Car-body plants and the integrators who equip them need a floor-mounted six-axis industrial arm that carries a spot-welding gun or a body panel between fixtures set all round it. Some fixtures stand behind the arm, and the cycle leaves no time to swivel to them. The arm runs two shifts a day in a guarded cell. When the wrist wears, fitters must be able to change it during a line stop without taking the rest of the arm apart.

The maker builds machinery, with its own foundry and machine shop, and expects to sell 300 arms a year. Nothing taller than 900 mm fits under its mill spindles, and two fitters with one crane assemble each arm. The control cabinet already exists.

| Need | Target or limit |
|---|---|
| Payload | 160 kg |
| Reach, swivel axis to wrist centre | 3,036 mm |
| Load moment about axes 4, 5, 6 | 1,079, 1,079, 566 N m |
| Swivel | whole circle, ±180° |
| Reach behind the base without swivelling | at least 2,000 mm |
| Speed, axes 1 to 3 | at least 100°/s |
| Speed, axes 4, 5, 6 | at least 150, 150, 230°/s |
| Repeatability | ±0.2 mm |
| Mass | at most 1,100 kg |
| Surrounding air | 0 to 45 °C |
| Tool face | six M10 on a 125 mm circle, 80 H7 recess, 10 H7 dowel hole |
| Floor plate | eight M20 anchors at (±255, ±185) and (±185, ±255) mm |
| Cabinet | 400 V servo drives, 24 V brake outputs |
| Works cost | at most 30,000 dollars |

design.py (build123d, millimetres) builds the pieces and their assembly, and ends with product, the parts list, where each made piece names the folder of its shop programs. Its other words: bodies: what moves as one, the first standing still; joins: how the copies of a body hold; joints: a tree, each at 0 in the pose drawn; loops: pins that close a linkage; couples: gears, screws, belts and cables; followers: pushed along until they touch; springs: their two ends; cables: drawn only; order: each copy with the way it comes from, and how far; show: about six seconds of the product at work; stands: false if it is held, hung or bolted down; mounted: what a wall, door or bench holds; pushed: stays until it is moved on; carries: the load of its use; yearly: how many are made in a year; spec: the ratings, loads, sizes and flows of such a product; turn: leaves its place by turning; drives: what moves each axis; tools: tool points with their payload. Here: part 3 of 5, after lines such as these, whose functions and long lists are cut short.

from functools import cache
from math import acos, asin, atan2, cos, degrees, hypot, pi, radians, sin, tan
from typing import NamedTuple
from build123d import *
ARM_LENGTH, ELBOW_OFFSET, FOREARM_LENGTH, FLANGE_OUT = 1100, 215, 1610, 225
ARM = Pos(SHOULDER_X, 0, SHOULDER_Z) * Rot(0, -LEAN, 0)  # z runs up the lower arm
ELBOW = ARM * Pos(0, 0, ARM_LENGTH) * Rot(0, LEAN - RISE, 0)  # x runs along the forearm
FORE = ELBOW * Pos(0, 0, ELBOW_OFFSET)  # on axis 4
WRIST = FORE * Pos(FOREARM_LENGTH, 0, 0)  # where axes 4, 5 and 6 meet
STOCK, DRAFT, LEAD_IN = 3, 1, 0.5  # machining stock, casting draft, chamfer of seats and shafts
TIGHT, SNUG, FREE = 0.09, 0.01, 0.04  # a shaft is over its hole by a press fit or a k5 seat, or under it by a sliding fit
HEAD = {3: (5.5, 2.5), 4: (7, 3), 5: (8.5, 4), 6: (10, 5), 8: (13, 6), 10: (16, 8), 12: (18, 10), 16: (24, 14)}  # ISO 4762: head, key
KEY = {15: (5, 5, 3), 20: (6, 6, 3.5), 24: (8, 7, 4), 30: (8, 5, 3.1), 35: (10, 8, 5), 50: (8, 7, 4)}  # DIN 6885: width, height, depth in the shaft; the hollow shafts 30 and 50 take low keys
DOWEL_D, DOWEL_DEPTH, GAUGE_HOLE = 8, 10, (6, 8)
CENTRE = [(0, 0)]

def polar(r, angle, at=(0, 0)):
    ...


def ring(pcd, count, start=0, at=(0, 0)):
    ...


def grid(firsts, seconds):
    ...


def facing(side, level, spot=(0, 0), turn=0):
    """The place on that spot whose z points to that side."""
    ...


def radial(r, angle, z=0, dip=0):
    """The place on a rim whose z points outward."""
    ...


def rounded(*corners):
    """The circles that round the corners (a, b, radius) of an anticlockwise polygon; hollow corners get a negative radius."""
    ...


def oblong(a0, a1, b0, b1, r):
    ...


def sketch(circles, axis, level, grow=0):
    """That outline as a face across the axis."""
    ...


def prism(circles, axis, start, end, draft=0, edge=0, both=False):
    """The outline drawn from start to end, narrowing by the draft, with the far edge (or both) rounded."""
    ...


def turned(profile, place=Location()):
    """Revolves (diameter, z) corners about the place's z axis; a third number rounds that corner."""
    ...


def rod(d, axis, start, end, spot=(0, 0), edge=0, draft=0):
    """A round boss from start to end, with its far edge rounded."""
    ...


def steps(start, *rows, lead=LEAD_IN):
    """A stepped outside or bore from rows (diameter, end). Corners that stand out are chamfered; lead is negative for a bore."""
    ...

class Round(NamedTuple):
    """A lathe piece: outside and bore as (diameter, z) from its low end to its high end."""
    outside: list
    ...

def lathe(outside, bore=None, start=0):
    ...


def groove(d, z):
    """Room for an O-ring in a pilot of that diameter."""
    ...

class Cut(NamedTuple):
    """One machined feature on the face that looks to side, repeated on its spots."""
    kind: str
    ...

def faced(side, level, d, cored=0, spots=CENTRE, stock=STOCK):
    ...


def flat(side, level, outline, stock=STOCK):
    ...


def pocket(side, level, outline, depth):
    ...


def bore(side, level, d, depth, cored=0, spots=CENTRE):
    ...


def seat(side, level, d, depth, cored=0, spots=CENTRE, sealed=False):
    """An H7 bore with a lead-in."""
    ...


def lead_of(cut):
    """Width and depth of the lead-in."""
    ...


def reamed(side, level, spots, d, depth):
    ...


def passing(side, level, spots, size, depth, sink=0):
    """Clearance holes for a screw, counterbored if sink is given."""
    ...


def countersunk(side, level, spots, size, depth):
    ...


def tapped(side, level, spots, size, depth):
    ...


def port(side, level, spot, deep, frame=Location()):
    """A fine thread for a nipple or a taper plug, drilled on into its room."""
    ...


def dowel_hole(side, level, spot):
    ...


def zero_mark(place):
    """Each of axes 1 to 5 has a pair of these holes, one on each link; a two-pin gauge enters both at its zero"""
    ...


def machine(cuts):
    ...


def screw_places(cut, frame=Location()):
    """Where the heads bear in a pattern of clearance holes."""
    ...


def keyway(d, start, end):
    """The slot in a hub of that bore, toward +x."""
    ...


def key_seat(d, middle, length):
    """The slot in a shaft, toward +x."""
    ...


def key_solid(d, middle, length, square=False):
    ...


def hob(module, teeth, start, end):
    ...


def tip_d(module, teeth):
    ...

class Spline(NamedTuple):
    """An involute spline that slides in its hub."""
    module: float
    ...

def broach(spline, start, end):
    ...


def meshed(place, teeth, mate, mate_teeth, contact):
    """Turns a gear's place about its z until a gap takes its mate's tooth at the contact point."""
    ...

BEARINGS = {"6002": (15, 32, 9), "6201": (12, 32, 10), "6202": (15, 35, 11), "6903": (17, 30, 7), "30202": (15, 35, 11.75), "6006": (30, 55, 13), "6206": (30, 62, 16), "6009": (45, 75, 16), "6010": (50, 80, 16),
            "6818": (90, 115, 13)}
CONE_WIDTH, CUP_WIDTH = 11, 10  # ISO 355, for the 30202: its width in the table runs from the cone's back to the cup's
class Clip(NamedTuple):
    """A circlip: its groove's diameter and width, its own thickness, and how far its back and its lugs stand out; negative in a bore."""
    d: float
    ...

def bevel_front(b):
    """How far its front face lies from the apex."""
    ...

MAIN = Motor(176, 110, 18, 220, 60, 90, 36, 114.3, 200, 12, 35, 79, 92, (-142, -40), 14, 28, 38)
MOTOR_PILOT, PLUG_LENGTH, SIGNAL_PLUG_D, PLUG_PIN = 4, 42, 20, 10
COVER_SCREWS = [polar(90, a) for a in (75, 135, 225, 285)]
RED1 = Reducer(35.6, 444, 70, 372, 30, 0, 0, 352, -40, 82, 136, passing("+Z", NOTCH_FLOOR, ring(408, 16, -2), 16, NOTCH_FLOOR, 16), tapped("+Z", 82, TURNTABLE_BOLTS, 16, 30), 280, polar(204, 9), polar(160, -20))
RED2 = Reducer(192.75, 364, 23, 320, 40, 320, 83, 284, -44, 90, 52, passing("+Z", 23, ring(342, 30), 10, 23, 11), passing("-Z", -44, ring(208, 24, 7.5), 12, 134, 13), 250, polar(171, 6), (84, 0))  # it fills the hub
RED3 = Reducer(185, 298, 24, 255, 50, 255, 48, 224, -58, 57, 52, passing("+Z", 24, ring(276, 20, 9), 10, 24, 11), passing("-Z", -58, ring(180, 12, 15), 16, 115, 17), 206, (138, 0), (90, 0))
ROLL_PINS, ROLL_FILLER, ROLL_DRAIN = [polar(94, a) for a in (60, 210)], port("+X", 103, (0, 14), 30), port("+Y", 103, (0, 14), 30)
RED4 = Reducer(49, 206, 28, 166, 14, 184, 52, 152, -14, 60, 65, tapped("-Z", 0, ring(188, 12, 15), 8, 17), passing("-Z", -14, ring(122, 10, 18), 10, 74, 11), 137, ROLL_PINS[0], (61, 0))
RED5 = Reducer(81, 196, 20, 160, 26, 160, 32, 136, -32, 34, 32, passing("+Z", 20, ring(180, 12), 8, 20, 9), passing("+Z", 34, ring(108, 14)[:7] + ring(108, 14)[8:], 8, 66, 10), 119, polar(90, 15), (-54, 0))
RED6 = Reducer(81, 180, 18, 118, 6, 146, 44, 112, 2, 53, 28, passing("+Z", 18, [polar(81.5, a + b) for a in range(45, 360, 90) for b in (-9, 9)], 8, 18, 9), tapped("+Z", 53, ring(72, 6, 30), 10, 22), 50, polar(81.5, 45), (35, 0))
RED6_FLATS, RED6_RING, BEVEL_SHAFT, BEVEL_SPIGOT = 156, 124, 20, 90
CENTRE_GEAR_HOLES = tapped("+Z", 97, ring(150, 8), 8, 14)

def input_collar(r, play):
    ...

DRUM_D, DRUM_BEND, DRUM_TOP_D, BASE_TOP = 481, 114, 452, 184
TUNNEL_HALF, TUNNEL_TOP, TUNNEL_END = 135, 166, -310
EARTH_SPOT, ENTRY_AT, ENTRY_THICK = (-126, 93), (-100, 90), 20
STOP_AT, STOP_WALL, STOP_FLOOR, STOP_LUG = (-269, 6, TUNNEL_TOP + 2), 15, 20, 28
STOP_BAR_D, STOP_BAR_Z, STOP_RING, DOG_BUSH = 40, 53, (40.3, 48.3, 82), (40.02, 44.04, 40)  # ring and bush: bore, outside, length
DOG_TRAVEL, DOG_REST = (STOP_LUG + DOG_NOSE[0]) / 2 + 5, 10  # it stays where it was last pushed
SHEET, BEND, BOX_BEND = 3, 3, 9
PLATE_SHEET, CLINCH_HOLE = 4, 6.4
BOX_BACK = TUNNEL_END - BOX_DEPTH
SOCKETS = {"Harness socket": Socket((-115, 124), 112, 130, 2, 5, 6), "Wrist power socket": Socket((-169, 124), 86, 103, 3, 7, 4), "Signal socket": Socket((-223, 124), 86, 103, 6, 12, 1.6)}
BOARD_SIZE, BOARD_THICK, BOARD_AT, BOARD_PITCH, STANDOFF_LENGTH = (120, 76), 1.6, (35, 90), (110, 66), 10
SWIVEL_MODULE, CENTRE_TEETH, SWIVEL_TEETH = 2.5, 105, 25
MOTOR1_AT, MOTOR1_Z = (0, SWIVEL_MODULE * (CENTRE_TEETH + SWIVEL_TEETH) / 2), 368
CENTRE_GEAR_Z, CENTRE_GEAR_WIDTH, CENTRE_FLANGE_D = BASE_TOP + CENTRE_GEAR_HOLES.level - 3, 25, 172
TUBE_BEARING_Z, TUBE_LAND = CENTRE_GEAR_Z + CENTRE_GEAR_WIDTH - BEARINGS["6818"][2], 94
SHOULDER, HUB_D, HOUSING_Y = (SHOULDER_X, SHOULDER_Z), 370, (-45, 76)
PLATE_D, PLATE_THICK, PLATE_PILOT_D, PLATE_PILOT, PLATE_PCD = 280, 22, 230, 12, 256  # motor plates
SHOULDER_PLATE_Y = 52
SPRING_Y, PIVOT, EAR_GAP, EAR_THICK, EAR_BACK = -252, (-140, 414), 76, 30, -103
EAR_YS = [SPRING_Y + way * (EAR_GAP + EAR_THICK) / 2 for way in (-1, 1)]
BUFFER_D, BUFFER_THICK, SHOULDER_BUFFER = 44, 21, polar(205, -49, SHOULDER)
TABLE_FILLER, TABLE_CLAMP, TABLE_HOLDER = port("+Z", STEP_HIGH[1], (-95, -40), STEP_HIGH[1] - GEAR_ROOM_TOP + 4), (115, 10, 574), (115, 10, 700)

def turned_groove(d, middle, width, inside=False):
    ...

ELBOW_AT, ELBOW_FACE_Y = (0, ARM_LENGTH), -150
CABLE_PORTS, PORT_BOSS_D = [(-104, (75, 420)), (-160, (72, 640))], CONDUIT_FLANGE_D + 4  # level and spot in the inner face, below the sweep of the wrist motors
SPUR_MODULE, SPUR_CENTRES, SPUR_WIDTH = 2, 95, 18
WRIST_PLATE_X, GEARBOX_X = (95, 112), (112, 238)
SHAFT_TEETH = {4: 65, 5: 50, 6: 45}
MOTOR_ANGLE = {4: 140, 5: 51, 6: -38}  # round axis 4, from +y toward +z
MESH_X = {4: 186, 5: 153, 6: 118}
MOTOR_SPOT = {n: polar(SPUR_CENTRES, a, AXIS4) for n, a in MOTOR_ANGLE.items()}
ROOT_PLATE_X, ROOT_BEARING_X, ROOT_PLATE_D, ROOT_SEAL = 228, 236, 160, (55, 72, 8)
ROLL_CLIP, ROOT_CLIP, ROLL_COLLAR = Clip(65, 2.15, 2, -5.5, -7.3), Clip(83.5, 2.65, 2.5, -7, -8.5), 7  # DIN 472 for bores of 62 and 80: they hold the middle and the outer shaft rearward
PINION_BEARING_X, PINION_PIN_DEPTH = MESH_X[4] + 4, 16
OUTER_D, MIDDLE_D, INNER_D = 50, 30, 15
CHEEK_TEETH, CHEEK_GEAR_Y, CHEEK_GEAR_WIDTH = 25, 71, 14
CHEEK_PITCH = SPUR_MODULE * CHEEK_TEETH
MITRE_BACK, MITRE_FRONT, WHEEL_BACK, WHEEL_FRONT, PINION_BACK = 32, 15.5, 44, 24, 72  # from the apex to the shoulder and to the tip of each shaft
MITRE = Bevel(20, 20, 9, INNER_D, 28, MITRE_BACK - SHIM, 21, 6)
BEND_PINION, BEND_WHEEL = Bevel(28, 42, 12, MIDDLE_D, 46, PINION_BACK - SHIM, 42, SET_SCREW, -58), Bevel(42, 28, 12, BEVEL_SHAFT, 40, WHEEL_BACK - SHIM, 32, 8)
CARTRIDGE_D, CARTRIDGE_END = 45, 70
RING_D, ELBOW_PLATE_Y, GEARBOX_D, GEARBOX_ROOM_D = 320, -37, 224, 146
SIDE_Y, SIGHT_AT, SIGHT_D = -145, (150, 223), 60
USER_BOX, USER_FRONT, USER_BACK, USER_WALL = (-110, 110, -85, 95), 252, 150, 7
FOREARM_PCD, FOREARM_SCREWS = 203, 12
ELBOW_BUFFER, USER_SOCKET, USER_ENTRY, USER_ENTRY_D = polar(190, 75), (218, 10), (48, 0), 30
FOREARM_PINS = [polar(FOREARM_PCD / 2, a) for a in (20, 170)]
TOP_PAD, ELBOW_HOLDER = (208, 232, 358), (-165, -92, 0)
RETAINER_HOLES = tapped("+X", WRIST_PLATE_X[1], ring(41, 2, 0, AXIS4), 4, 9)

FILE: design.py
def make_user_socket():
    with BuildPart() as socket:
        add(lathe([(24, 0), (34, 4), (26, 18)], start=-12).solid())
        add(rod(20, "Z", 18, 8), mode=Mode.SUBTRACT)
    return socket.part


# ------------------------------------------------------------------ forearm; x is measured from axis 3
COLLAR_X = -278  # the forearm's end, from the wrist centre
FOREARM_END, ROOT_FLANGE, END_FLANGE, END_FLANGE_D = FOREARM_LENGTH + COLLAR_X, 22, 32, 210
TUBE_ROOT_D, TUBE_END_D, FOREARM_WALL = 178, 142, 11
TOP_BOSSES, SIDE_PAD_Y = (422, 622), 109
# The tube is too long to stand on the mill, so it is machined lying down: a dowel and a diamond pin at each end locate it in place of a pilot, and the screws' heads stand on the flanges' milled backs
FOREARM_HOLES = passing("+X", GEARBOX_X[1] + ROOT_FLANGE, ring(FOREARM_PCD, FOREARM_SCREWS, 5), 10, ROOT_FLANGE + 1)
COLLAR_HOLES = passing("-X", FOREARM_END - END_FLANGE, RED4.case_holes.spots, 8, END_FLANGE + 1)
FLANGE_BACKS, BACK_STOCK, BACK_RELIEF = [(FOREARM_HOLES, GEARBOX_D), (COLLAR_HOLES, END_FLANGE_D)], 2, 4  # holes and rim; each back runs out in a round relief
FOREARM_FACES = [faced("-X", GEARBOX_X[1], GEARBOX_D + 6, stock=STOCK + 2), faced("+X", FOREARM_END, END_FLANGE_D + 26, stock=STOCK + 2)]
FOREARM_JIG = [reamed("-X", GEARBOX_X[1], FOREARM_PINS, DOWEL_D, DOWEL_DEPTH + 1), reamed("+X", FOREARM_END, ROLL_PINS, DOWEL_D, DOWEL_DEPTH), zero_mark(facing("-Y", -SIDE_PAD_Y, (FOREARM_END - END_FLANGE / 2, 0)))]


def under_the_heads(holes):
    """The diameter to which a flange's back is flat."""
    return 2 * hypot(*holes.spots[0]) - HEAD[holes.size][0]


@cache
def forearm_outside():
    root, end = GEARBOX_X[1], FOREARM_END
    flange, neck = root + ROOT_FLANGE, end - END_FLANGE
    with BuildPart() as tube:
        add(turned([(0, root - STOCK - 2), (GEARBOX_D, root - STOCK - 2), (GEARBOX_D, flange + BACK_STOCK, 3), (TUBE_ROOT_D + 6, flange + BACK_STOCK + 1, 1), (TUBE_ROOT_D + 6, flange + 14, 2), (TUBE_ROOT_D, flange + 20, 8),
                    (TUBE_END_D, neck - 26, 40), (TUBE_END_D + 24, neck - BACK_STOCK - 1, 4), (END_FLANGE_D, neck - BACK_STOCK, 3), (END_FLANGE_D, end + STOCK + 2), (0, end + STOCK + 2)], facing("+X", 0)))
        ends = [(root - STOCK - 2, 0, 0), (root - STOCK, -115, 0), (end + STOCK, -115, 0), (end + STOCK + 2, 0, 0), (end + STOCK, 115, 0), (root - STOCK, 115, 0)]
        add(prism(rounded(*ends), "Y", -130, 130), mode=Mode.INTERSECT)
        for way in (-1, 1):
            for x in TOP_BOSSES:  # bosses for dress packs
                add(prism(oblong(x - 14, x + 14, 60, 102, 4), "Y", 0, way * 32, 2, 3))
            add(prism(oblong(neck + 2, end - 1, -36, 36, 4), "Y", way * 85, way * SIDE_PAD_Y, 2, 2))
    return tube.part


@cache
def forearm_core():
    """It leaves a ledge that shuts the bearing plate in, and room round the reducer's spigot"""
    root, end, bore_d, recess = GEARBOX_X[1], FOREARM_END, TUBE_END_D - 2 * FOREARM_WALL, FOREARM_END - RED4.pilot - 4
    with BuildPart() as core:
        add(turned([(0, root - 90), (ROOT_PLATE_D - 12, root - 90), (ROOT_PLATE_D - 12, root + 40), (TUBE_ROOT_D - 2 * FOREARM_WALL - 2, root + 90), (bore_d, end - 60), (bore_d, recess - 20, 10),
                    (bore_d + 20, recess - 1, 6), (RED4.pilot_d + 6, recess, 3), (RED4.pilot_d + 6, end + 90), (0, end + 90)], facing("+X", 0)))
    return core.part


def make_forearm():
    with BuildPart() as tube:
        add(forearm_outside())
        add(forearm_core(), mode=Mode.SUBTRACT)
        for holes, rim in FLANGE_BACKS:
            relief = [(under_the_heads(holes) / 2, BACK_RELIEF, BACK_RELIEF), (rim / 2 + 2, 0, 0), (rim / 2 + 2, 2 * BACK_RELIEF, 0)]
            add(facing(holes.side, holes.level) * Solid.revolve(sketch(relief, "Y", 0), 360, Axis.Z), mode=Mode.SUBTRACT)
        machine([*FOREARM_FACES, *FOREARM_JIG, FOREARM_HOLES, COLLAR_HOLES])
    return tube.part


# The three concentric shafts: two of tube, and a bar. Each is located at the elbow and slides in a spline or square at the wrist, so that the aluminium forearm can grow and the wrist comes off as a unit.
# A hollow shaft is two equal tubes, bored at both ends, pressed and welded on a guide sleeve and two ends; it is then straightened, and its journals and spline are finished true to the sleeve.
# Sealed needle bearings in the sleeves' ground seats steady the shafts in each other: first whirl above 5,000 rpm, against 3,570 at most
SPIGOT, SPIGOT_GRIP, BAR_D, GUIDE_X, GUIDE_HALF = 12, 0.04, 16, 790, 35
OUTER_SPLINE, MIDDLE_SPLINE, HOB_RUN_OUT = Spline(1, 46, 44.2, 38), Spline(1, 32, 30.2, 24), 16
SQUARE, SQUARE_LENGTH, SQUARE_BORE = 12, 19, 12.5  # the bar's end, and the hole that its socket is broached from
NEEDLE, NEEDLE_GRIP, FRONT_NEEDLE_Z = (BAR_D + 0.06, 22, 12), 0.03, 14
INNER_GUIDE, MIDDLE_GUIDE, GUIDE_RACE = (BAR_D + 0.06, 22, 16), (35.06, 42, 20), (MIDDLE_D, 35, 30)
SEAL_SLEEVE = (OUTER_D, ROOT_SEAL[0], 20)  # the root seal runs on this hardened ring
GEAR_CLIP, CLIP_END = Clip(28.6, 1.6, 1.5, 3.5, 5), 4  # DIN 471 for a shaft of 30
OUTER_X, MIDDLE_X, INNER_X = (204, FOREARM_END + 26), (MESH_X[5] - CLIP_END, FOREARM_LENGTH - 186), (WRIST_PLATE_X[1] - BEARINGS["6002"][2], FOREARM_LENGTH - 165)


class ShaftEnd(NamedTuple):
    """z runs from the shaft's tip. A rear end has a key (shaft, middle, length), a front end a spline; a groove is (diameter, middle, width)."""
    blank: Round
    key: tuple = None
    spline: Spline = None
    grooves: tuple = ()


def splined_end(blank, spline):
    return ShaftEnd(blank, spline=spline, grooves=[(spline.d - 5 * spline.module, spline.length + HOB_RUN_OUT / 2, HOB_RUN_OUT)])


class Tube(NamedTuple):
    """One of a hollow shaft's two tubes; start is where the rear one begins."""
    d: float
    wall: float
    start: float

    @property
    def length(self):
        return GUIDE_X - GUIDE_HALF - self.start

    @property
    def socket(self):
        return self.d - 2 * self.wall + 0.6

    @property
    def blank(self):
        end = [(self.socket + LEAD_IN, 0), (self.socket, LEAD_IN), (self.socket, SPIGOT + 1), (self.d - 2 * self.wall, SPIGOT + 2)]
        return Round([(self.d, 0), (self.d, self.length)], end + [(d, self.length - z) for d, z in end[::-1]])

    def seam(self, z):
        """The last two rows of a piece whose shoulder meets the tube at z."""
        return [(self.d, z), (self.socket + SPIGOT_GRIP, z + SPIGOT)]


OUTER_TUBE, MIDDLE_TUBE = Tube(55, 3.5, 286), Tube(28, 2, 237)
SEAL_SLEEVE_X = ROOT_BEARING_X + BEARINGS["6010"][2]


def shaft_end_blank(tube, tip, outside, bores):
    """The last of the bores is a diameter that goes on to the end."""
    rows = [*outside, *tube.seam(abs(tip - GUIDE_X) - GUIDE_HALF - tube.length)]
    return lathe(rows, [*bores[:-1], (bores[-1], rows[-1][1])])


SHAFT_ENDS = {
    "Outer rear end": ShaftEnd(shaft_end_blank(OUTER_TUBE, OUTER_X[0], [(OUTER_D + SNUG, SEAL_SLEEVE_X + SEAL_SLEEVE[2] - OUTER_X[0])], [36]), (OUTER_D, 14.5, 25)),
    "Outer front end": splined_end(shaft_end_blank(OUTER_TUBE, OUTER_X[1], [(OUTER_SPLINE.d, OUTER_SPLINE.length + HOB_RUN_OUT)], [36]), OUTER_SPLINE),
    "Middle rear end": ShaftEnd(shaft_end_blank(MIDDLE_TUBE, MIDDLE_X[0], [(MIDDLE_D + SNUG, 53), (34, 70)], [(NEEDLE[1] - NEEDLE_GRIP, NEEDLE[2]), 17.5]), (MIDDLE_D, 24, 22),
                                grooves=[(GEAR_CLIP.d, CLIP_END - GEAR_CLIP.width / 2, GEAR_CLIP.width)]),
    "Middle front end": splined_end(shaft_end_blank(MIDDLE_TUBE, MIDDLE_X[1], [(MIDDLE_SPLINE.d, MIDDLE_SPLINE.length + HOB_RUN_OUT)], [(NEEDLE[1] - NEEDLE_GRIP, FRONT_NEEDLE_Z + NEEDLE[2]), 17.5]), MIDDLE_SPLINE),
}


def guide_sleeve(tube, cup, shoulder, outside=()):
    """z = 0 is its middle. The needle cup comes through the rear tube, and stops on a shoulder."""
    end, passage = GUIDE_HALF + SPIGOT, cup[1] + 0.3
    return lathe([(tube.socket + SPIGOT_GRIP, -GUIDE_HALF), *outside, *tube.seam(GUIDE_HALF)], [(passage, -cup[2] / 2), (cup[1] - NEEDLE_GRIP, cup[2] / 2), (shoulder, cup[2] / 2 + 3), (passage, end)], -end)


GUIDE_SLEEVES = {
    "Outer guide sleeve": guide_sleeve(OUTER_TUBE, MIDDLE_GUIDE, 38),
    "Middle guide sleeve": guide_sleeve(MIDDLE_TUBE, INNER_GUIDE, 19, [(MIDDLE_TUBE.d, -GUIDE_RACE[2] / 2), (MIDDLE_D + NEEDLE_GRIP, GUIDE_RACE[2] / 2), (33, GUIDE_RACE[2] / 2 + 5)]),
}
BAR_LENGTH, BAR_SEAT, BAR_KEY = INNER_X[1] - INNER_X[0], 44, (30, 25)
BAR_CUTS = [key_seat(INNER_D, *BAR_KEY)]
BAR_FLATS = [flat(side, int(side[0] + "1") * (SQUARE - FREE) / 2, oblong(-BAR_D / 2, BAR_D / 2, BAR_LENGTH - SQUARE_LENGTH, BAR_LENGTH, 0)) for side in ("+X", "+Y", "-X", "-Y")]
ROOT_RING_Z, ROOT_SEAL_X, ROOT_PLATE_LENGTH = 4.5, SEAL_SLEEVE_X + ROOT_SEAL[2] + 1, 36
ROOT_PLATE = lathe([(ROOT_PLATE_D + SNUG, GEARBOX_X[1] - ROOT_PLATE_X - 0.1), (140, ROOT_PLATE_LENGTH)],
                   [(BEARINGS["6010"][1] - SNUG, SEAL_SLEEVE_X - ROOT_PLATE_X), (ROOT_SEAL[1], ROOT_SEAL_X - ROOT_PLATE_X), (62, ROOT_PLATE_LENGTH)])
ROOT_GROOVE = (ROOT_CLIP.d, ROOT_BEARING_X - ROOT_PLATE_X - ROOT_CLIP.width / 2, ROOT_CLIP.width)


@cache
def make_shaft_end(name):
    blank, key, spline, grooves = SHAFT_ENDS[name]
    with BuildPart() as end:
        add(blank.solid())
        for ring_groove in grooves:
            add(turned_groove(*ring_groove), mode=Mode.SUBTRACT)
        if spline:
            hob(spline.module, spline.teeth, 0, spline.length)
        else:
            machine([key_seat(*key)])
    return end.part


@cache
def make_tube(tube):
    with BuildPart() as part:
        add(tube.blank.solid())
    return part.part


def make_guide_sleeve(name):
    with BuildPart() as sleeve:
        add(GUIDE_SLEEVES[name].solid())
    return sleeve.part


def make_inner_shaft():
    with BuildPart() as bar:
        add([rod(INNER_D + SNUG, "Z", 0, BAR_SEAT), rod(BAR_D, "Z", BAR_SEAT, BAR_LENGTH)])
        machine(BAR_CUTS + BAR_FLATS)
    return bar.part


def make_bearing_plate():
    with BuildPart() as plate:
        add(ROOT_PLATE.solid())
        add([groove(ROOT_PLATE_D, ROOT_RING_Z), turned_groove(*ROOT_GROOVE, inside=True)], mode=Mode.SUBTRACT)
    return plate.part


# ------------------------------------------------------------------ wrist; x and y are measured from the wrist centre
BODY_BACK, BODY_SEAT, BODY_FLANGE_D, KNUCKLE_D, KNUCKLE_Y = -222, COLLAR_X + RED4.high, 176, 132, (-50, 54)
NECK_FLAT = 43
CHEEK_SEAL = (CARTRIDGE_D, 80, 8)  # it shuts the grease bath outside the far cheek's bearing
CHEEK_BEARING_Y = KNUCKLE_Y[1] - CHEEK_SEAL[2]
CHEEK_LEDGE_Y, CHEEK_LEDGE = CHEEK_BEARING_Y - BEARINGS["6009"][2], (66, 5)  # the bearing's outer ring stands on a ledge: its bore and thickness
# The wrist's two input shafts run one inside the other in the pinion sleeve, and z runs back from the tip of each
SLEEVE_D, SLEEVE_FLANGE, SLEEVE_SEAT = 66, (88, 5), 90
PINION_TIP, PINION_JOURNAL, PINION_KEY, TAIL_BEARING_X, CHIP_ROOM = 33, 112, (25.5, 25), -151, 4.15
SLEEVE_LENGTH, SLEEVE_BEARING = -PINION_BACK - BODY_SEAT, -PINION_TIP - PINION_JOURNAL - BODY_SEAT
PINION_SLEEVE = lathe([SLEEVE_FLANGE, (SLEEVE_D - FREE, SLEEVE_SEAT), (SLEEVE_D - 2, SLEEVE_LENGTH)],
                      [(57, SLEEVE_BEARING - 2), (BEARINGS["6006"][1] - SNUG, SLEEVE_BEARING + 13), (49, SLEEVE_LENGTH - 13), (BEARINGS["6006"][1] - SNUG, SLEEVE_LENGTH)])
(TAIL_D, TAIL_SEAT, TAIL_WIDTH), NOSE_NEEDLE = BEARINGS["6903"], (17.06, 23, 12)  # the tail bearing's seals shut the grease bath between the two shafts
TAIL_CLIP = Clip(16.2, 1.1, 1, 2.3, 3.8)  # DIN 471 for a shaft of 17
BORE_CLIP = Clip(31.4, 1.3, 1.14, -3.25, 0)  # a spiral ring: closed to the bore, it leaves 23.7 free, and a tube pushes it down over the mitre shaft's head of 21
PINION_TAIL, MITRE_TAIL = -TAIL_BEARING_X - PINION_TIP, -TAIL_BEARING_X - MITRE_FRONT
PINION_HUB = (FOREARM_LENGTH - MIDDLE_X[1] - PINION_TIP, FOREARM_LENGTH - MIDDLE_X[1] - PINION_TIP + MIDDLE_SPLINE.length)
PINION_SHAFT = lathe([(MIDDLE_D + SNUG, PINION_JOURNAL), (36, PINION_JOURNAL + 2), (44, PINION_HUB[1])],
                     [(NOSE_NEEDLE[1] - NEEDLE_GRIP, NOSE_NEEDLE[2]), (18.5, PINION_TAIL - 3), (27, PINION_TAIL), (TAIL_SEAT - SNUG, PINION_TAIL + TAIL_WIDTH), (MIDDLE_SPLINE.minor, PINION_HUB[1])])
PINION_GROOVES = [(BORE_CLIP.d, PINION_TAIL + TAIL_WIDTH + BORE_CLIP.width / 2, BORE_CLIP.width), (MIDDLE_SPLINE.d + 1, PINION_HUB[0] - CHIP_ROOM / 2, CHIP_ROOM)]
MITRE_KEY, MITRE_HUB = 16, (MITRE_TAIL + 15, MITRE_TAIL + 31)
MITRE_KEY_SEAT, MITRE_END_HOLE = key_seat(INNER_D, MITRE_KEY / 2, MITRE_KEY + KEY[INNER_D][0]), tapped("-Z", 0, CENTRE, MITRE.screw, 15)
MITRE_SHAFT = lathe([(INNER_D + SNUG, MITRE_BACK - MITRE_FRONT), (TAIL_D + SNUG, MITRE_TAIL + TAIL_WIDTH), (21, MITRE_HUB[1])], [(0, MITRE_HUB[0] - CHIP_ROOM - 1), (SQUARE_BORE, MITRE_HUB[1])])
MITRE_CLIP_GROOVE, MITRE_CHIP_ROOM = (TAIL_CLIP.d, MITRE_TAIL - TAIL_CLIP.width / 2, TAIL_CLIP.width), (17.5, MITRE_HUB[0] - CHIP_ROOM / 2, CHIP_ROOM)
BODY_CUTS = [
    faced("-X", BODY_BACK, BODY_FLANGE_D + 12, SLEEVE_D - 10),
    seat("-X", BODY_BACK, RED4.carrier_d, BODY_SEAT - BODY_BACK, SLEEVE_D - 10),
    bore("-X", BODY_SEAT, SLEEVE_FLANGE[0] + 1, SLEEVE_FLANGE[1], SLEEVE_D - 10),
    seat("-X", BODY_SEAT + SLEEVE_FLANGE[1], SLEEVE_D, SLEEVE_SEAT - 2, SLEEVE_D - 10),
    tapped("-X", BODY_SEAT, RED4.carrier_holes.spots, 10, 20),
    dowel_hole("-X", BODY_SEAT, RED4.carrier_pin),
    faced("-Y", KNUCKLE_Y[0], KNUCKLE_D + 8, BEVEL_SPIGOT - 10),
    seat("-Y", KNUCKLE_Y[0], BEVEL_SPIGOT, 28, BEVEL_SPIGOT - 10),
    tapped("-Y", KNUCKLE_Y[0], RED5.carrier_holes.spots, 8, 17),
    dowel_hole("-Y", KNUCKLE_Y[0], RED5.carrier_pin),
    faced("+Y", KNUCKLE_Y[1], KNUCKLE_D + 8, 52),
    seat("+Y", KNUCKLE_Y[1], *CHEEK_SEAL[1:], 52),
    seat("+Y", CHEEK_BEARING_Y, BEARINGS["6009"][1] - SNUG, BEARINGS["6009"][2], 52),
]
# Axes 5 and 6 share one grease bath, through the open bearings of both cartridges: it is filled at the gear cover and let out at knuckle, dome and fork
BODY_DRAIN, FORK_DRAIN = port("-Z", -KNUCKLE_D / 2, (0, 0), 22), port("+Z", 75, (134, 0), 54)
BODY_JIG = [BODY_DRAIN, zero_mark(facing("-Y", -92, (-207, 0)))]
CHEEK_D, NEAR_CHEEK, FAR_CHEEK, FORK_HALF, WEB_X, POD_D = 214, (-82, -55), (58, 86), 75, (125, 147), 60
CROSS_AT, IDLER_AT, CASE_FLOOR = (2 * CHEEK_PITCH, 0), (CHEEK_PITCH, 0), CHEEK_GEAR_Y - 3
FAR_OUTLINE = [(0, 0, FORK_HALF), (WEB_X[1] - 21, -FORK_HALF + 20, 20), (WEB_X[1] - 21, FORK_HALF - 20, 20)]
CARTRIDGE_FLANGE_D, CARTRIDGE_PCD = 74, 64  # its two screws take the mitre gear's thrust
CARTRIDGE_SCREWS = ring(CARTRIDGE_PCD, 2, 90) + ring(CARTRIDGE_PCD, 2, 90, CROSS_AT)
GEAR_CASE = [(*spot, CARTRIDGE_FLANGE_D / 2 + 1) for spot in (*CENTRE, CROSS_AT)]
GEAR_COVER_SCREWS = [(-52, 0), *grid((-5, 60, 122), (-48, 48))]
GASKET, SQUEEZE, GEAR_COVER_THICK, IDLER_PIN_D = 1, 0.2, 10, 12
FORK_CUTS = [
    faced("-Y", NEAR_CHEEK[0], CHEEK_D + 6, RED5.pilot_d - 10),
    seat("-Y", NEAR_CHEEK[0], RED5.pilot_d, NEAR_CHEEK[1] - NEAR_CHEEK[0] + 1, RED5.pilot_d - 10, sealed=True),
    dowel_hole("-Y", NEAR_CHEEK[0], RED5.case_pin),
    tapped("-Y", NEAR_CHEEK[0], RED5.case_holes.spots, 8, 17),
    flat("+Y", FAR_CHEEK[1], oblong(-FORK_HALF - 5, WEB_X[1] + 8, -FORK_HALF - 5, FORK_HALF + 5, 0)),
    pocket("+Y", FAR_CHEEK[1], GEAR_CASE, FAR_CHEEK[1] - CASE_FLOOR),
    seat("+Y", CASE_FLOOR, CARTRIDGE_D, CASE_FLOOR - FAR_CHEEK[0] + 1),
    seat("+Y", CASE_FLOOR, CARTRIDGE_D, CASE_FLOOR - 4, 0, [CROSS_AT]),
    reamed("+Y", CASE_FLOOR, [IDLER_AT], IDLER_PIN_D, CASE_FLOOR - FAR_CHEEK[0] + 1),
    tapped("+Y", CASE_FLOOR, CARTRIDGE_SCREWS, 4, 6.6),
    tapped("+Y", FAR_CHEEK[1], GEAR_COVER_SCREWS, 5, 13),
    flat("+X", WEB_X[1], oblong(NEAR_CHEEK[0] - 12, FAR_CHEEK[1] + 8, -FORK_HALF - 5, FORK_HALF + 5, 0)),
    seat("+X", WEB_X[1], RED6.pilot_d, RED6.pilot + 1),
    bore("+X", WEB_X[1] - RED6.pilot - 1, 48, WEB_X[1] - RED6.pilot - 1 - CROSS_AT[0]),
    tapped("+X", WEB_X[1], RED6.case_holes.spots, 8, 14),
    dowel_hole("+X", WEB_X[1], RED6.case_pin),
]
DOME_HOLES = countersunk("+Y", NEAR_CHEEK[1], COVER_SCREWS, 5, NEAR_CHEEK[1] - NEAR_CHEEK[0] + 1)  # the heads lie flush in the face that passes the neck
FORK_JIG = [DOME_HOLES, FORK_DRAIN, zero_mark(facing("-Y", NEAR_CHEEK[0] - 6, (135, 0)))]
GASKET_Y = FAR_CHEEK[1] - SQUEEZE / 2
GEAR_COVER_Y = FAR_CHEEK[1] + GASKET - SQUEEZE
GEAR_COVER_HOLES = passing("+Y", GEAR_COVER_Y + GEAR_COVER_THICK, GEAR_COVER_SCREWS, 5, GEAR_COVER_THICK + 1, 6)
GEAR_COVER_FILLER = port("+Y", GEAR_COVER_Y + GEAR_COVER_THICK, (CHEEK_PITCH / 2, 21), GEAR_COVER_THICK + 5)
GEAR_COVER_CUTS = [GEAR_COVER_HOLES, GEAR_COVER_FILLER]
# each cheek shaft runs in two taper roller bearings, back to back; the end screw clamps gear, shim, inner rings and the spacer, whose length sets their preload
CARTRIDGE_LENGTH, CARTRIDGE_SEAT, TAPER_WIDTH = CARTRIDGE_END - MITRE_BACK + 0.5, BEARINGS["30202"][1] - SNUG, BEARINGS["30202"][2]
CARTRIDGE = lathe([(CARTRIDGE_D + SNUG, CASE_FLOOR - MITRE_BACK), (CARTRIDGE_FLANGE_D, CARTRIDGE_LENGTH)], [(CARTRIDGE_SEAT, TAPER_WIDTH), (30, CARTRIDGE_END - MITRE_BACK - TAPER_WIDTH), (CARTRIDGE_SEAT, CARTRIDGE_LENGTH)],
                  start=CHEEK_LEDGE_Y - MITRE_BACK)  # its nose fills the far cheek's bearing
SPACER_LENGTH = CARTRIDGE_END - MITRE_BACK - 2 * CONE_WIDTH  # 1.5 more than the shoulder between the cups
BEARING_SPACER = lathe([(20, SPACER_LENGTH)], [(INNER_D + 0.1, SPACER_LENGTH)])
CARTRIDGE_HOLES = passing("+Z", CARTRIDGE_LENGTH, ring(CARTRIDGE_PCD, 2, 90), 4, 4)
CHEEK_TEETH_Z = (CHEEK_GEAR_Y + 0.5 - MITRE_FRONT, CHEEK_GEAR_Y + CHEEK_GEAR_WIDTH - MITRE_FRONT)
CHEEK_SHAFT = lathe([(INNER_D + SNUG, CARTRIDGE_END - MITRE_FRONT), (21, CHEEK_TEETH_Z[0]), (tip_d(SPUR_MODULE, CHEEK_TEETH), CHEEK_TEETH_Z[1])])
IDLER_PIN = lathe([(IDLER_PIN_D + 0.03, CASE_FLOOR - FAR_CHEEK[0]), (16, CHEEK_GEAR_Y + 2 - FAR_CHEEK[0]), (IDLER_PIN_D, GEAR_COVER_Y - 0.5 - FAR_CHEEK[0])])  # the cover shuts it in
IDLER_CLIP, IDLER_CLIP_Y = Clip(11.5, 1.1, 1, 1.8, 3.3), CHEEK_GEAR_Y + 2 + BEARINGS["6201"][2]  # DIN 471 for a shaft of 12: it holds the idler off the cover
IDLER_PIN_GROOVE = (IDLER_CLIP.d, IDLER_CLIP_Y + IDLER_CLIP.width / 2 - FAR_CHEEK[0], IDLER_CLIP.width)

# domed cover over reducer 5; z runs outward from its lip
DOME_Y, DOME_SKIRT, DOME_SIDE, DOME_RISE, DOME_ROOM = -88, 14, 33, 17, (RED5.body_d, 34)
DOME_LEAD = lead_of(seat("-Z", DOME_SKIRT, *DOME_ROOM, sealed=True))
DOME_BORE = [*steps(0, (RED5.flange_d + 0.5, DOME_SKIRT), DOME_ROOM, lead=-LEAD_IN)[:3], (DOME_ROOM[0] + 2 * DOME_LEAD[0], DOME_SKIRT), (DOME_ROOM[0], DOME_SKIRT + DOME_LEAD[1]), DOME_ROOM, (0, DOME_ROOM[1])]
DOME_DRAIN = port("+Z", 2, (0, 0), 30.5, radial(CHEEK_D / 2 - 1, 165, 21, 16))
DOME_CUTS = [tapped("-Z", DOME_SKIRT, COVER_SCREWS, 5, 11), DOME_DRAIN]
DOME_R, DOME_EDGE = 340, 4

# tool flange with the bolt circle, the 80 H7 recess and the dowel hole of ISO 9409-1-125-6-M10; its rim is no pilot; z runs outward from its back
TOOL_D, TOOL_PCD, TOOL_RECESS, TOOL_BORE = 142, 125, (80, 8), 28
TOOL_BACK = WEB_X[1] + RED6.high - 4
TOOL_THICK = FLANGE_OUT - TOOL_BACK
TOOL_FLANGE = lathe([(TOOL_D - 12, 7), (TOOL_D, TOOL_THICK)], [(RED6.carrier_d, 4), (TOOL_BORE, TOOL_THICK - TOOL_RECESS[1]), (TOOL_RECESS[0], TOOL_THICK)])
TOOL_HOLES = passing("+Z", TOOL_THICK, RED6.carrier_holes.spots, 10, TOOL_THICK, TOOL_RECESS[1] + 10.5)  # the heads lie under the recess's floor
TOOL_CUTS = [TOOL_HOLES, tapped("+Z", TOOL_THICK, ring(TOOL_PCD, 6), 10, 14), reamed("+Z", TOOL_THICK, [polar(TOOL_PCD / 2, 90)], 10, 12),
             reamed("+Z", TOOL_THICK - TOOL_RECESS[1], [RED6.carrier_pin], DOWEL_D, TOOL_THICK - TOOL_RECESS[1] - 3)]  # tool and dowel holes
TOOL_SLOTS = [Cut("slot", "+Z", TOOL_THICK - TOOL_RECESS[1] + 1, CENTRE, 12, TOOL_HOLES.sink - TOOL_RECESS[1] + 1, outline=[(*spot, 6) for spot in TOOL_HOLES.spots[k : k + 2]]) for k in (0, 2, 4)]  # they join the counterbores in pairs


@cache
def body_casting():
    near, far = KNUCKLE_Y
    with BuildPart() as body:
        add(turned([(0, BODY_BACK - STOCK), (BODY_FLANGE_D, BODY_BACK - STOCK), (BODY_FLANGE_D, -192, 4), (146, -190, 4), (142, -160, 10), (100, -108, 30), (92, -40), (0, -40)], facing("+X", 0)))
        for way in (-1, 1):  # flats that the fork swings into
            add(Rot(90 - 90 * way, 0, 0) * prism(rounded((-186, 86, 0), (-138, NECK_FLAT, 20), (0, NECK_FLAT, 0), (0, 86, 0)), "Y", -80, 80), mode=Mode.SUBTRACT)
        add(rod(KNUCKLE_D, "Y", near - STOCK, far + STOCK))
        add(prism(oblong(BODY_BACK + 3, -196, -14, 14, 3), "Y", -80, -92, edge=1.5))  # pad for the zero mark
        # cored rooms
        seat_end = BODY_SEAT + SLEEVE_FLANGE[1] + SLEEVE_SEAT - 3
        add(turned([(0, BODY_BACK - STOCK), (SLEEVE_D - 2 * STOCK, BODY_BACK - STOCK), (SLEEVE_D - 2 * STOCK, seat_end), (SLEEVE_D + 3, seat_end), (SLEEVE_D + 3, -58), (62, -54), (62, 0), (0, 0)], facing("+X", 0)), mode=Mode.SUBTRACT)
        ledge_d, roof = CHEEK_LEDGE[0], CHEEK_LEDGE_Y - CHEEK_LEDGE[1]
        add(turned([(0, near - STOCK), (BEVEL_SPIGOT - 2 * STOCK, near - STOCK), (BEVEL_SPIGOT - 2 * STOCK, -23), (BEVEL_SPIGOT + 6, -23), (BEVEL_SPIGOT + 6, roof, 12), (ledge_d, roof), (ledge_d, far + STOCK),
                    (0, far + STOCK)], facing("+Y", 0)), mode=Mode.SUBTRACT)
    return body.part


def make_wrist_body():
    with BuildPart() as body:
        add(body_casting())
        machine(BODY_CUTS + BODY_JIG)
    return body.part


@cache
def fork_casting():
    front = WEB_X[1] + STOCK
    with BuildPart() as fork:
        add(rod(CHEEK_D, "Y", NEAR_CHEEK[0] - STOCK, NEAR_CHEEK[1], edge=4))
        with BuildPart(mode=Mode.PRIVATE) as yoke:
            add(prism(rounded((40, NEAR_CHEEK[0] + 1, 0), (front, NEAR_CHEEK[0] + 1, 0), (front, FAR_CHEEK[1] + STOCK, 0), (-FORK_HALF, FAR_CHEEK[1] + STOCK, 0), (-FORK_HALF, FAR_CHEEK[0], 0), (WEB_X[0], FAR_CHEEK[0], 6),
                              (WEB_X[0], NEAR_CHEEK[1] - 1, 6), (40, NEAR_CHEEK[1] - 1, 0)), "Z", -FORK_HALF - 1, FORK_HALF + 1))
            add(prism([(0, 0, FORK_HALF), (front - 4, 4 - FORK_HALF, 4), (front - 4, FORK_HALF - 4, 4)], "Y", NEAR_CHEEK[0] + 1, FAR_CHEEK[1] + STOCK + 9, edge=4, both=True), mode=Mode.INTERSECT)
        add(yoke.part)
        add([rod(12, "Y", FAR_CHEEK[0] + 1, FAR_CHEEK[0] - 2, spot, 1.5, 10) for spot in CARTRIDGE_SCREWS])  # they keep these screws' holes blind
        add(prism([(*CROSS_AT, POD_D / 2), (WEB_X[0] + 6, -POD_D / 2, 2), (WEB_X[0] + 6, POD_D / 2, 2)], "Y", FAR_CHEEK[0] + 2, -POD_D / 2 - 2, edge=12))  # pod of the last mitre pair
        add(prism(oblong(122, front - 1, -20, 20, 3), "Y", NEAR_CHEEK[0] + 3, NEAR_CHEEK[0] - 6, edge=1.5))  # pad for the zero mark
        add(rod(RED5.pilot_d - 2 * STOCK, "Y", NEAR_CHEEK[0] - STOCK, NEAR_CHEEK[1]), mode=Mode.SUBTRACT)
    return fork.part


def make_fork():
    with BuildPart() as fork:
        add(fork_casting())
        machine(FORK_CUTS + FORK_JIG)
    return fork.part


def make_pinion_sleeve():
    with BuildPart() as sleeve:
        add(PINION_SLEEVE.solid())
    return sleeve.part


def make_pinion_shaft():
    with BuildPart() as shaft:
        add(PINION_SHAFT.solid())
        add([turned_groove(*g, inside=True) for g in PINION_GROOVES], mode=Mode.SUBTRACT)
        broach(MIDDLE_SPLINE, *PINION_HUB)
        machine([key_seat(MIDDLE_D, *PINION_KEY)])
    return shaft.part


def make_mitre_shaft():
    with BuildPart() as shaft:
        add(MITRE_SHAFT.solid())
        add([turned_groove(*MITRE_CLIP_GROOVE), turned_groove(*MITRE_CHIP_ROOM, inside=True)], mode=Mode.SUBTRACT)
        add(prism(oblong(-SQUARE / 2, SQUARE / 2, -SQUARE / 2, SQUARE / 2, 0), "Z", *MITRE_HUB), mode=Mode.SUBTRACT)
        machine([MITRE_KEY_SEAT, MITRE_END_HOLE])
    return shaft.part


def make_bearing_spacer():
    with BuildPart() as spacer:
        add(BEARING_SPACER.solid())
    return spacer.part


def make_cartridge():
    with BuildPart() as cartridge:
        add(CARTRIDGE.solid())
        machine([CARTRIDGE_HOLES])
    return cartridge.part


def make_cheek_shaft():
    with BuildPart() as shaft:
        add(CHEEK_SHAFT.solid())
        hob(SPUR_MODULE, CHEEK_TEETH, *CHEEK_TEETH_Z)
        machine([MITRE_KEY_SEAT, MITRE_END_HOLE])
    return shaft.part


def make_idler_pin():
    with BuildPart() as pin:
        add(IDLER_PIN.solid())
        add(turned_groove(*IDLER_PIN_GROOVE), mode=Mode.SUBTRACT)
    return pin.part


def make_gear_cover():
    with BuildPart() as cover:
        add(prism(FAR_OUTLINE, "Y", GEAR_COVER_Y, GEAR_COVER_Y + GEAR_COVER_THICK))
        machine(GEAR_COVER_CUTS)
    return cover.part


def make_gasket():
    with BuildPart() as gasket:
        add(prism(FAR_OUTLINE, "Y", GASKET_Y, GASKET_Y + GASKET))
        machine([pocket("-Y", GASKET_Y, GEAR_CASE, GASKET), passing("-Y", GASKET_Y, GEAR_COVER_SCREWS, 5, GASKET)])
    return gasket.part


def dome_crown():
    """Top of the dome, the end of its crown, the end of its rounded edge, and the two centres, as (radius, z)."""
    top, r = DOME_SIDE + DOME_RISE, CHEEK_D / 2 - 1
    angle = degrees(acos((r - DOME_EDGE) / (DOME_R - DOME_EDGE)))
    big = (0, top - DOME_R)
    small = polar(DOME_R - DOME_EDGE, angle, big)
    return (0, top), polar(DOME_R, angle, big), (r, small[1]), big, small


def make_dome():
    top, crown_end, edge_end, _, _ = dome_crown()
    with BuildPart() as dome:
        with BuildSketch(Plane.XZ):
            with BuildLine():
                RadiusArc(top, crown_end, DOME_R)
                RadiusArc(crown_end, edge_end, DOME_EDGE)
                Polyline(edge_end, (edge_end[0], LEAD_IN), (edge_end[0] - LEAD_IN, 0), *[(d / 2, z) for d, z in DOME_BORE], top)
            make_face()
        revolve(axis=Axis.Z)
        machine(DOME_CUTS)
    return dome.part


def make_tool_flange():
    with BuildPart() as flange:
        add(TOOL_FLANGE.solid())
        machine(TOOL_CUTS + TOOL_SLOTS)
    return flange.part


# ------------------------------------------------------------------ where the drives sit
RED1_AT = Pos(0, 0, BASE_TOP)
RED2_AT = facing("-Y", HOUSING_Y[0], SHOULDER)
RED3_AT = ELBOW * facing("-Y", ELBOW_FACE_Y)
RED4_AT = WRIST * facing("+X", COLLAR_X)
RED5_AT = WRIST * facing("-Y", NEAR_CHEEK[0])
RED6_AT = WRIST * facing("+X", WEB_X[1])

CARRIER2_AT, CARRIER3_AT = ARM * facing("-Y", HOUSING_Y[0]), ARM * facing("-Y", ELBOW_FACE_Y, ELBOW_AT)
PLATE_AT = [facing("-Y", SHOULDER_PLATE_Y + PLATE_THICK, SHOULDER), ELBOW * facing("-Y", ELBOW_PLATE_Y + PLATE_THICK)]
MAIN_AT = [facing("-Z", MOTOR1_Z, MOTOR1_AT, 180), PLATE_AT[0] * Rot(0, 0, 180), PLATE_AT[1] * Rot(0, 0, -90)]
SMALL_AT = [ELBOW * facing("+X", WRIST_PLATE_X[0], MOTOR_SPOT[n], turn) for n, turn in ((4, -90), (5, 0), (6, 0))]
INPUT_ENDS = {2: HOUSING_Y[0] - SHOULDER_PLATE_Y - PLATE_THICK, 3: ELBOW_FACE_Y - ELBOW_PLATE_Y - PLATE_THICK}

BEVEL_ENDS = {5: (BEND_WHEEL, NEAR_CHEEK[0] + WHEEL_FRONT, NEAR_CHEEK[0] + WHEEL_BACK), 6: (MITRE, CROSS_AT[0] + MITRE_FRONT - WEB_X[1], CROSS_AT[0] + MITRE_BACK - WEB_X[1])}  # gear, tip, shoulder
INPUT_HOLES = {1: CENTRE_GEAR_HOLES, **{n: tapped("-Z", tip, CENTRE, gear.screw, 2.5 * gear.screw) for n, (gear, tip, _) in BEVEL_ENDS.items()}}


@cache
def make_reducer_input(n):
    """The input gear that comes with reducer n, with its end for the motor, gear or shaft that drives it."""
    r = (RED1, RED2, RED3, RED4, RED5, RED6)[n - 1]
    with BuildPart() as gear:
        add(input_collar(r, 0))
        if n == 1:
            add(lathe([(r.input_d, r.high + 2), (CENTRE_FLANGE_D - FREE, CENTRE_GEAR_HOLES.level)], start=r.low).solid())
            add(rod(TUBE_LAND + 10, "Z", r.low, CENTRE_GEAR_HOLES.level), mode=Mode.SUBTRACT)
            machine([CENTRE_GEAR_HOLES._replace(kind="drilled")])
        elif n in (2, 3):
            mouth, floor = INPUT_ENDS[n] + MOTOR_PILOT + 2, INPUT_ENDS[n] + MAIN.out + 2
            add(lathe([(r.input_d, r.high - 6)], start=mouth).solid())
            add([rod(MAIN.shaft, "Z", mouth, floor), keyway(MAIN.shaft, mouth, floor)], mode=Mode.SUBTRACT)
        elif n == 4:
            floor = OUTER_X[1] - FOREARM_END + 3
            add(lathe([(r.input_d, r.high - 2)], [(OUTER_SPLINE.d + 1, r.low + 2), (OUTER_SPLINE.minor, floor), (40, r.high - 2)], r.low).solid(), mode=Mode.REPLACE)
            add(input_collar(r, 0) - rod(r.input_d - 2, "Z", r.low, r.high))
            broach(OUTER_SPLINE, r.low, floor)
        else:
            bevel, tip, shoulder = BEVEL_ENDS[n]
            add(lathe([(bevel.shaft + SNUG, shoulder), (r.input_d, r.high - 2)], start=tip).solid())
            add(key_solid(bevel.shaft, (tip + shoulder) / 2, shoulder - tip, square=True), mode=Mode.SUBTRACT)
            machine([INPUT_HOLES[n]])
    return gear.part


def spot_of(place, x=0, y=0, z=0):
    return (place * Pos(x, y, z)).position


def along(x, turn=0):
    """On axis 4, looking toward the wrist."""
    return FORE * facing("+X", x, turn=turn)


CENTRE_GEAR_AT = Pos(0, 0, CENTRE_GEAR_Z)
SHAFT_GEAR_AT = {4: along(MESH_X[4] - ROLL_COLLAR), 5: along(MESH_X[5]), 6: along(WRIST_PLATE_X[1], 180)}
ROTOR1_AT = meshed(MAIN_AT[0], SWIVEL_TEETH, CENTRE_GEAR_AT, CENTRE_TEETH, Vector(0, SWIVEL_MODULE * CENTRE_TEETH / 2, CENTRE_GEAR_Z))
ROTOR_AT = {n: meshed(place, SPUR_CENTRES - SHAFT_TEETH[n], SHAFT_GEAR_AT[n], SHAFT_TEETH[n], spot_of(FORE, MESH_X[n], *polar(SHAFT_TEETH[n], MOTOR_ANGLE[n]))) for n, place in zip((4, 5, 6), SMALL_AT)}
ON_SHAFT = Pos(0, 0, MOTOR_PILOT + 2)
BEND_PINION_AT, MITRE1_AT, BAR_AT = along(FOREARM_LENGTH), along(FOREARM_LENGTH, 180), along(INNER_X[0], 180)
PINION_SHAFT_AT, MITRE_SHAFT_AT = BEND_PINION_AT * Rot(180, 0, 0) * Pos(0, 0, PINION_TIP), MITRE1_AT * Rot(180, 0, 0) * Pos(0, 0, MITRE_FRONT)
BEND_WHEEL_AT = meshed(WRIST * facing("+Y", 0), BEND_WHEEL.teeth, BEND_PINION_AT, BEND_PINION.teeth, spot_of(WRIST, -BEND_WHEEL.teeth, -BEND_PINION.teeth))
MITRE2_AT = meshed(WRIST * facing("-Y", 0), MITRE.teeth, MITRE1_AT, MITRE.teeth, spot_of(WRIST, -MITRE.teeth, MITRE.teeth))
TURNED_OVER = Rot(180, 0, 0)  # keeps the key's side
TRUNNION_AT = MITRE2_AT * TURNED_OVER
IDLER_PLACE = meshed(WRIST * facing("-Y", CHEEK_GEAR_Y + CHEEK_GEAR_WIDTH, IDLER_AT), CHEEK_TEETH, TRUNNION_AT, CHEEK_TEETH, spot_of(WRIST, CHEEK_PITCH / 2, CHEEK_GEAR_Y))
CROSS_PLACE = meshed(WRIST * facing("+Y", 0, CROSS_AT), CHEEK_TEETH, IDLER_PLACE, CHEEK_TEETH, spot_of(WRIST, 1.5 * CHEEK_PITCH, CHEEK_GEAR_Y))
MITRE3_AT = CROSS_PLACE * TURNED_OVER
MITRE4_AT = meshed(WRIST * facing("-X", CROSS_AT[0]), MITRE.teeth, MITRE3_AT, MITRE.teeth, spot_of(WRIST, CROSS_AT[0] + MITRE.teeth, MITRE.teeth))
INPUT_AT = [RED1_AT, RED2_AT * Rot(0, 0, 180), RED3_AT * Rot(0, 0, -90), RED4_AT,
            BEND_WHEEL_AT * TURNED_OVER * Pos(0, 0, -NEAR_CHEEK[0]), MITRE4_AT * TURNED_OVER * Pos(0, 0, WEB_X[1] - CROSS_AT[0])]
END_AT = {"Outer rear end": along(OUTER_X[0]), "Outer front end": FORE * facing("-X", OUTER_X[1]), "Middle rear end": along(MIDDLE_X[0]), "Middle front end": FORE * facing("-X", MIDDLE_X[1])}
CHEEK_SHAFT_AT, MITRE_AT = [TRUNNION_AT, CROSS_PLACE], [MITRE1_AT, MITRE2_AT, MITRE3_AT, MITRE4_AT]
CARTRIDGE_AT = [WRIST * facing("+Y", MITRE_BACK, spot) for spot in (*CENTRE, CROSS_AT)]
DOME_AT, TOOL_AT, STOP_PLACE = WRIST * facing("-Y", DOME_Y), WRIST * facing("+X", TOOL_BACK), Pos(*STOP_AT)
BLOCK_AT = [facing("-Y", EAR_YS[1] + EAR_THICK / 2, PIVOT), facing("+Y", EAR_YS[0] - EAR_THICK / 2, PIVOT)]
BUFFER_AT = [facing("-Y", HOUSING_Y[0], SHOULDER_BUFFER), ELBOW * facing("-Y", SIDE_Y, ELBOW_BUFFER)]
SADDLE_AT = facing("-X", TABLE_CLAMP[0], TABLE_CLAMP[1:])
HOLDER_AT = [facing("-X", TABLE_HOLDER[0], TABLE_HOLDER[1:]), ELBOW * facing("-X", ELBOW_HOLDER[0], ELBOW_HOLDER[1:], 180)]
PORT_AT = [ARM * facing("+Y", level, spot) for level, spot in CABLE_PORTS]
PINION_PIN_AT = ELBOW * facing("+X", PINION_BEARING_X, MOTOR_SPOT[4])
DOG_AT = STOP_PLACE * facing("+Y", DOG_REST, (0, STOP_BAR_Z))
SOCKET_AT = {name: facing("-X", BOX_BACK - PLATE_SHEET, s.spot) for name, s in SOCKETS.items()}
EARTH_LUG_AT = facing("-X", TUNNEL_END - SHEET, EARTH_SPOT)
USER_SOCKET_AT = ELBOW * facing("+Y", USER_BOX[1], USER_SOCKET)
BOARD_PLACE = facing("+X", TUNNEL_END - SHEET + STANDOFF_LENGTH, BOARD_AT)
PINION_AT = {"Swivel pinion": ROTOR1_AT * ON_SHAFT, "Roll pinion": ROTOR_AT[4] * ON_SHAFT, "Bend pinion": ROTOR_AT[5] * ON_SHAFT, "Twist pinion": ROTOR_AT[6] * ON_SHAFT}
REDUCERS = {"Swivel": (RED1, RED1_AT), "Shoulder": (RED2, RED2_AT), "Elbow": (RED3, RED3_AT), "Roll": (RED4, RED4_AT), "Bend": (RED5, RED5_AT), "Twist": (RED6, RED6_AT)}
BEARING_AT = {
    "Tube": ("6818", [Pos(0, 0, TUBE_BEARING_Z)]),
    "Root": ("6010", [along(ROOT_BEARING_X)]),
    "Gear": ("6206", [along(MESH_X[4])]),
    "Pinion": ("6202", [PINION_PIN_AT]),
    "Sleeve": ("6006", [along(FOREARM_LENGTH + BODY_SEAT + z) for z in (SLEEVE_BEARING, SLEEVE_LENGTH - BEARINGS["6006"][2])]),
    "Shaft": ("6002", [along(INNER_X[0])]),
    "Tail": ("6903", [MITRE_SHAFT_AT * Pos(0, 0, MITRE_TAIL)]),
    "Cartridge": ("30202", [place * facing(side, y) for place in CHEEK_SHAFT_AT for side, y in (("+Z", MITRE_BACK), ("-Z", CARTRIDGE_END))]),
    "Cheek": ("6009", [WRIST * facing("-Y", CHEEK_BEARING_Y)]),
    "Idler": ("6201", [IDLER_PLACE * Pos(0, 0, 2)]),
}


# ------------------------------------------------------------------ screws, keys and O-rings
# Cap screws are class 12.9, tightened to what the softer piece bears; they and the set screws go in with threadlocker.
# Degreased, each ring of screws carries its axis's peak torque by friction; a diamond pin clocks it.
def pattern(cut, length, *frames):
    return cut.size, length, [place for frame in frames or [Location()] for place in screw_places(cut, frame)]


def on_the_front(bevel, at):
    """Where the washer of its end screw lies."""
    return at * Pos(0, 0, -bevel_front(bevel))


MITRE_WASHER_AT, WHEEL_WASHER_AT = [on_the_front(MITRE, at) for at in MITRE_AT], on_the_front(BEND_WHEEL, BEND_WHEEL_AT)
RETAINER_AT = screw_places(RETAINER_HOLES, ELBOW)
SUNK_SCREWS = ["Dome screw"]
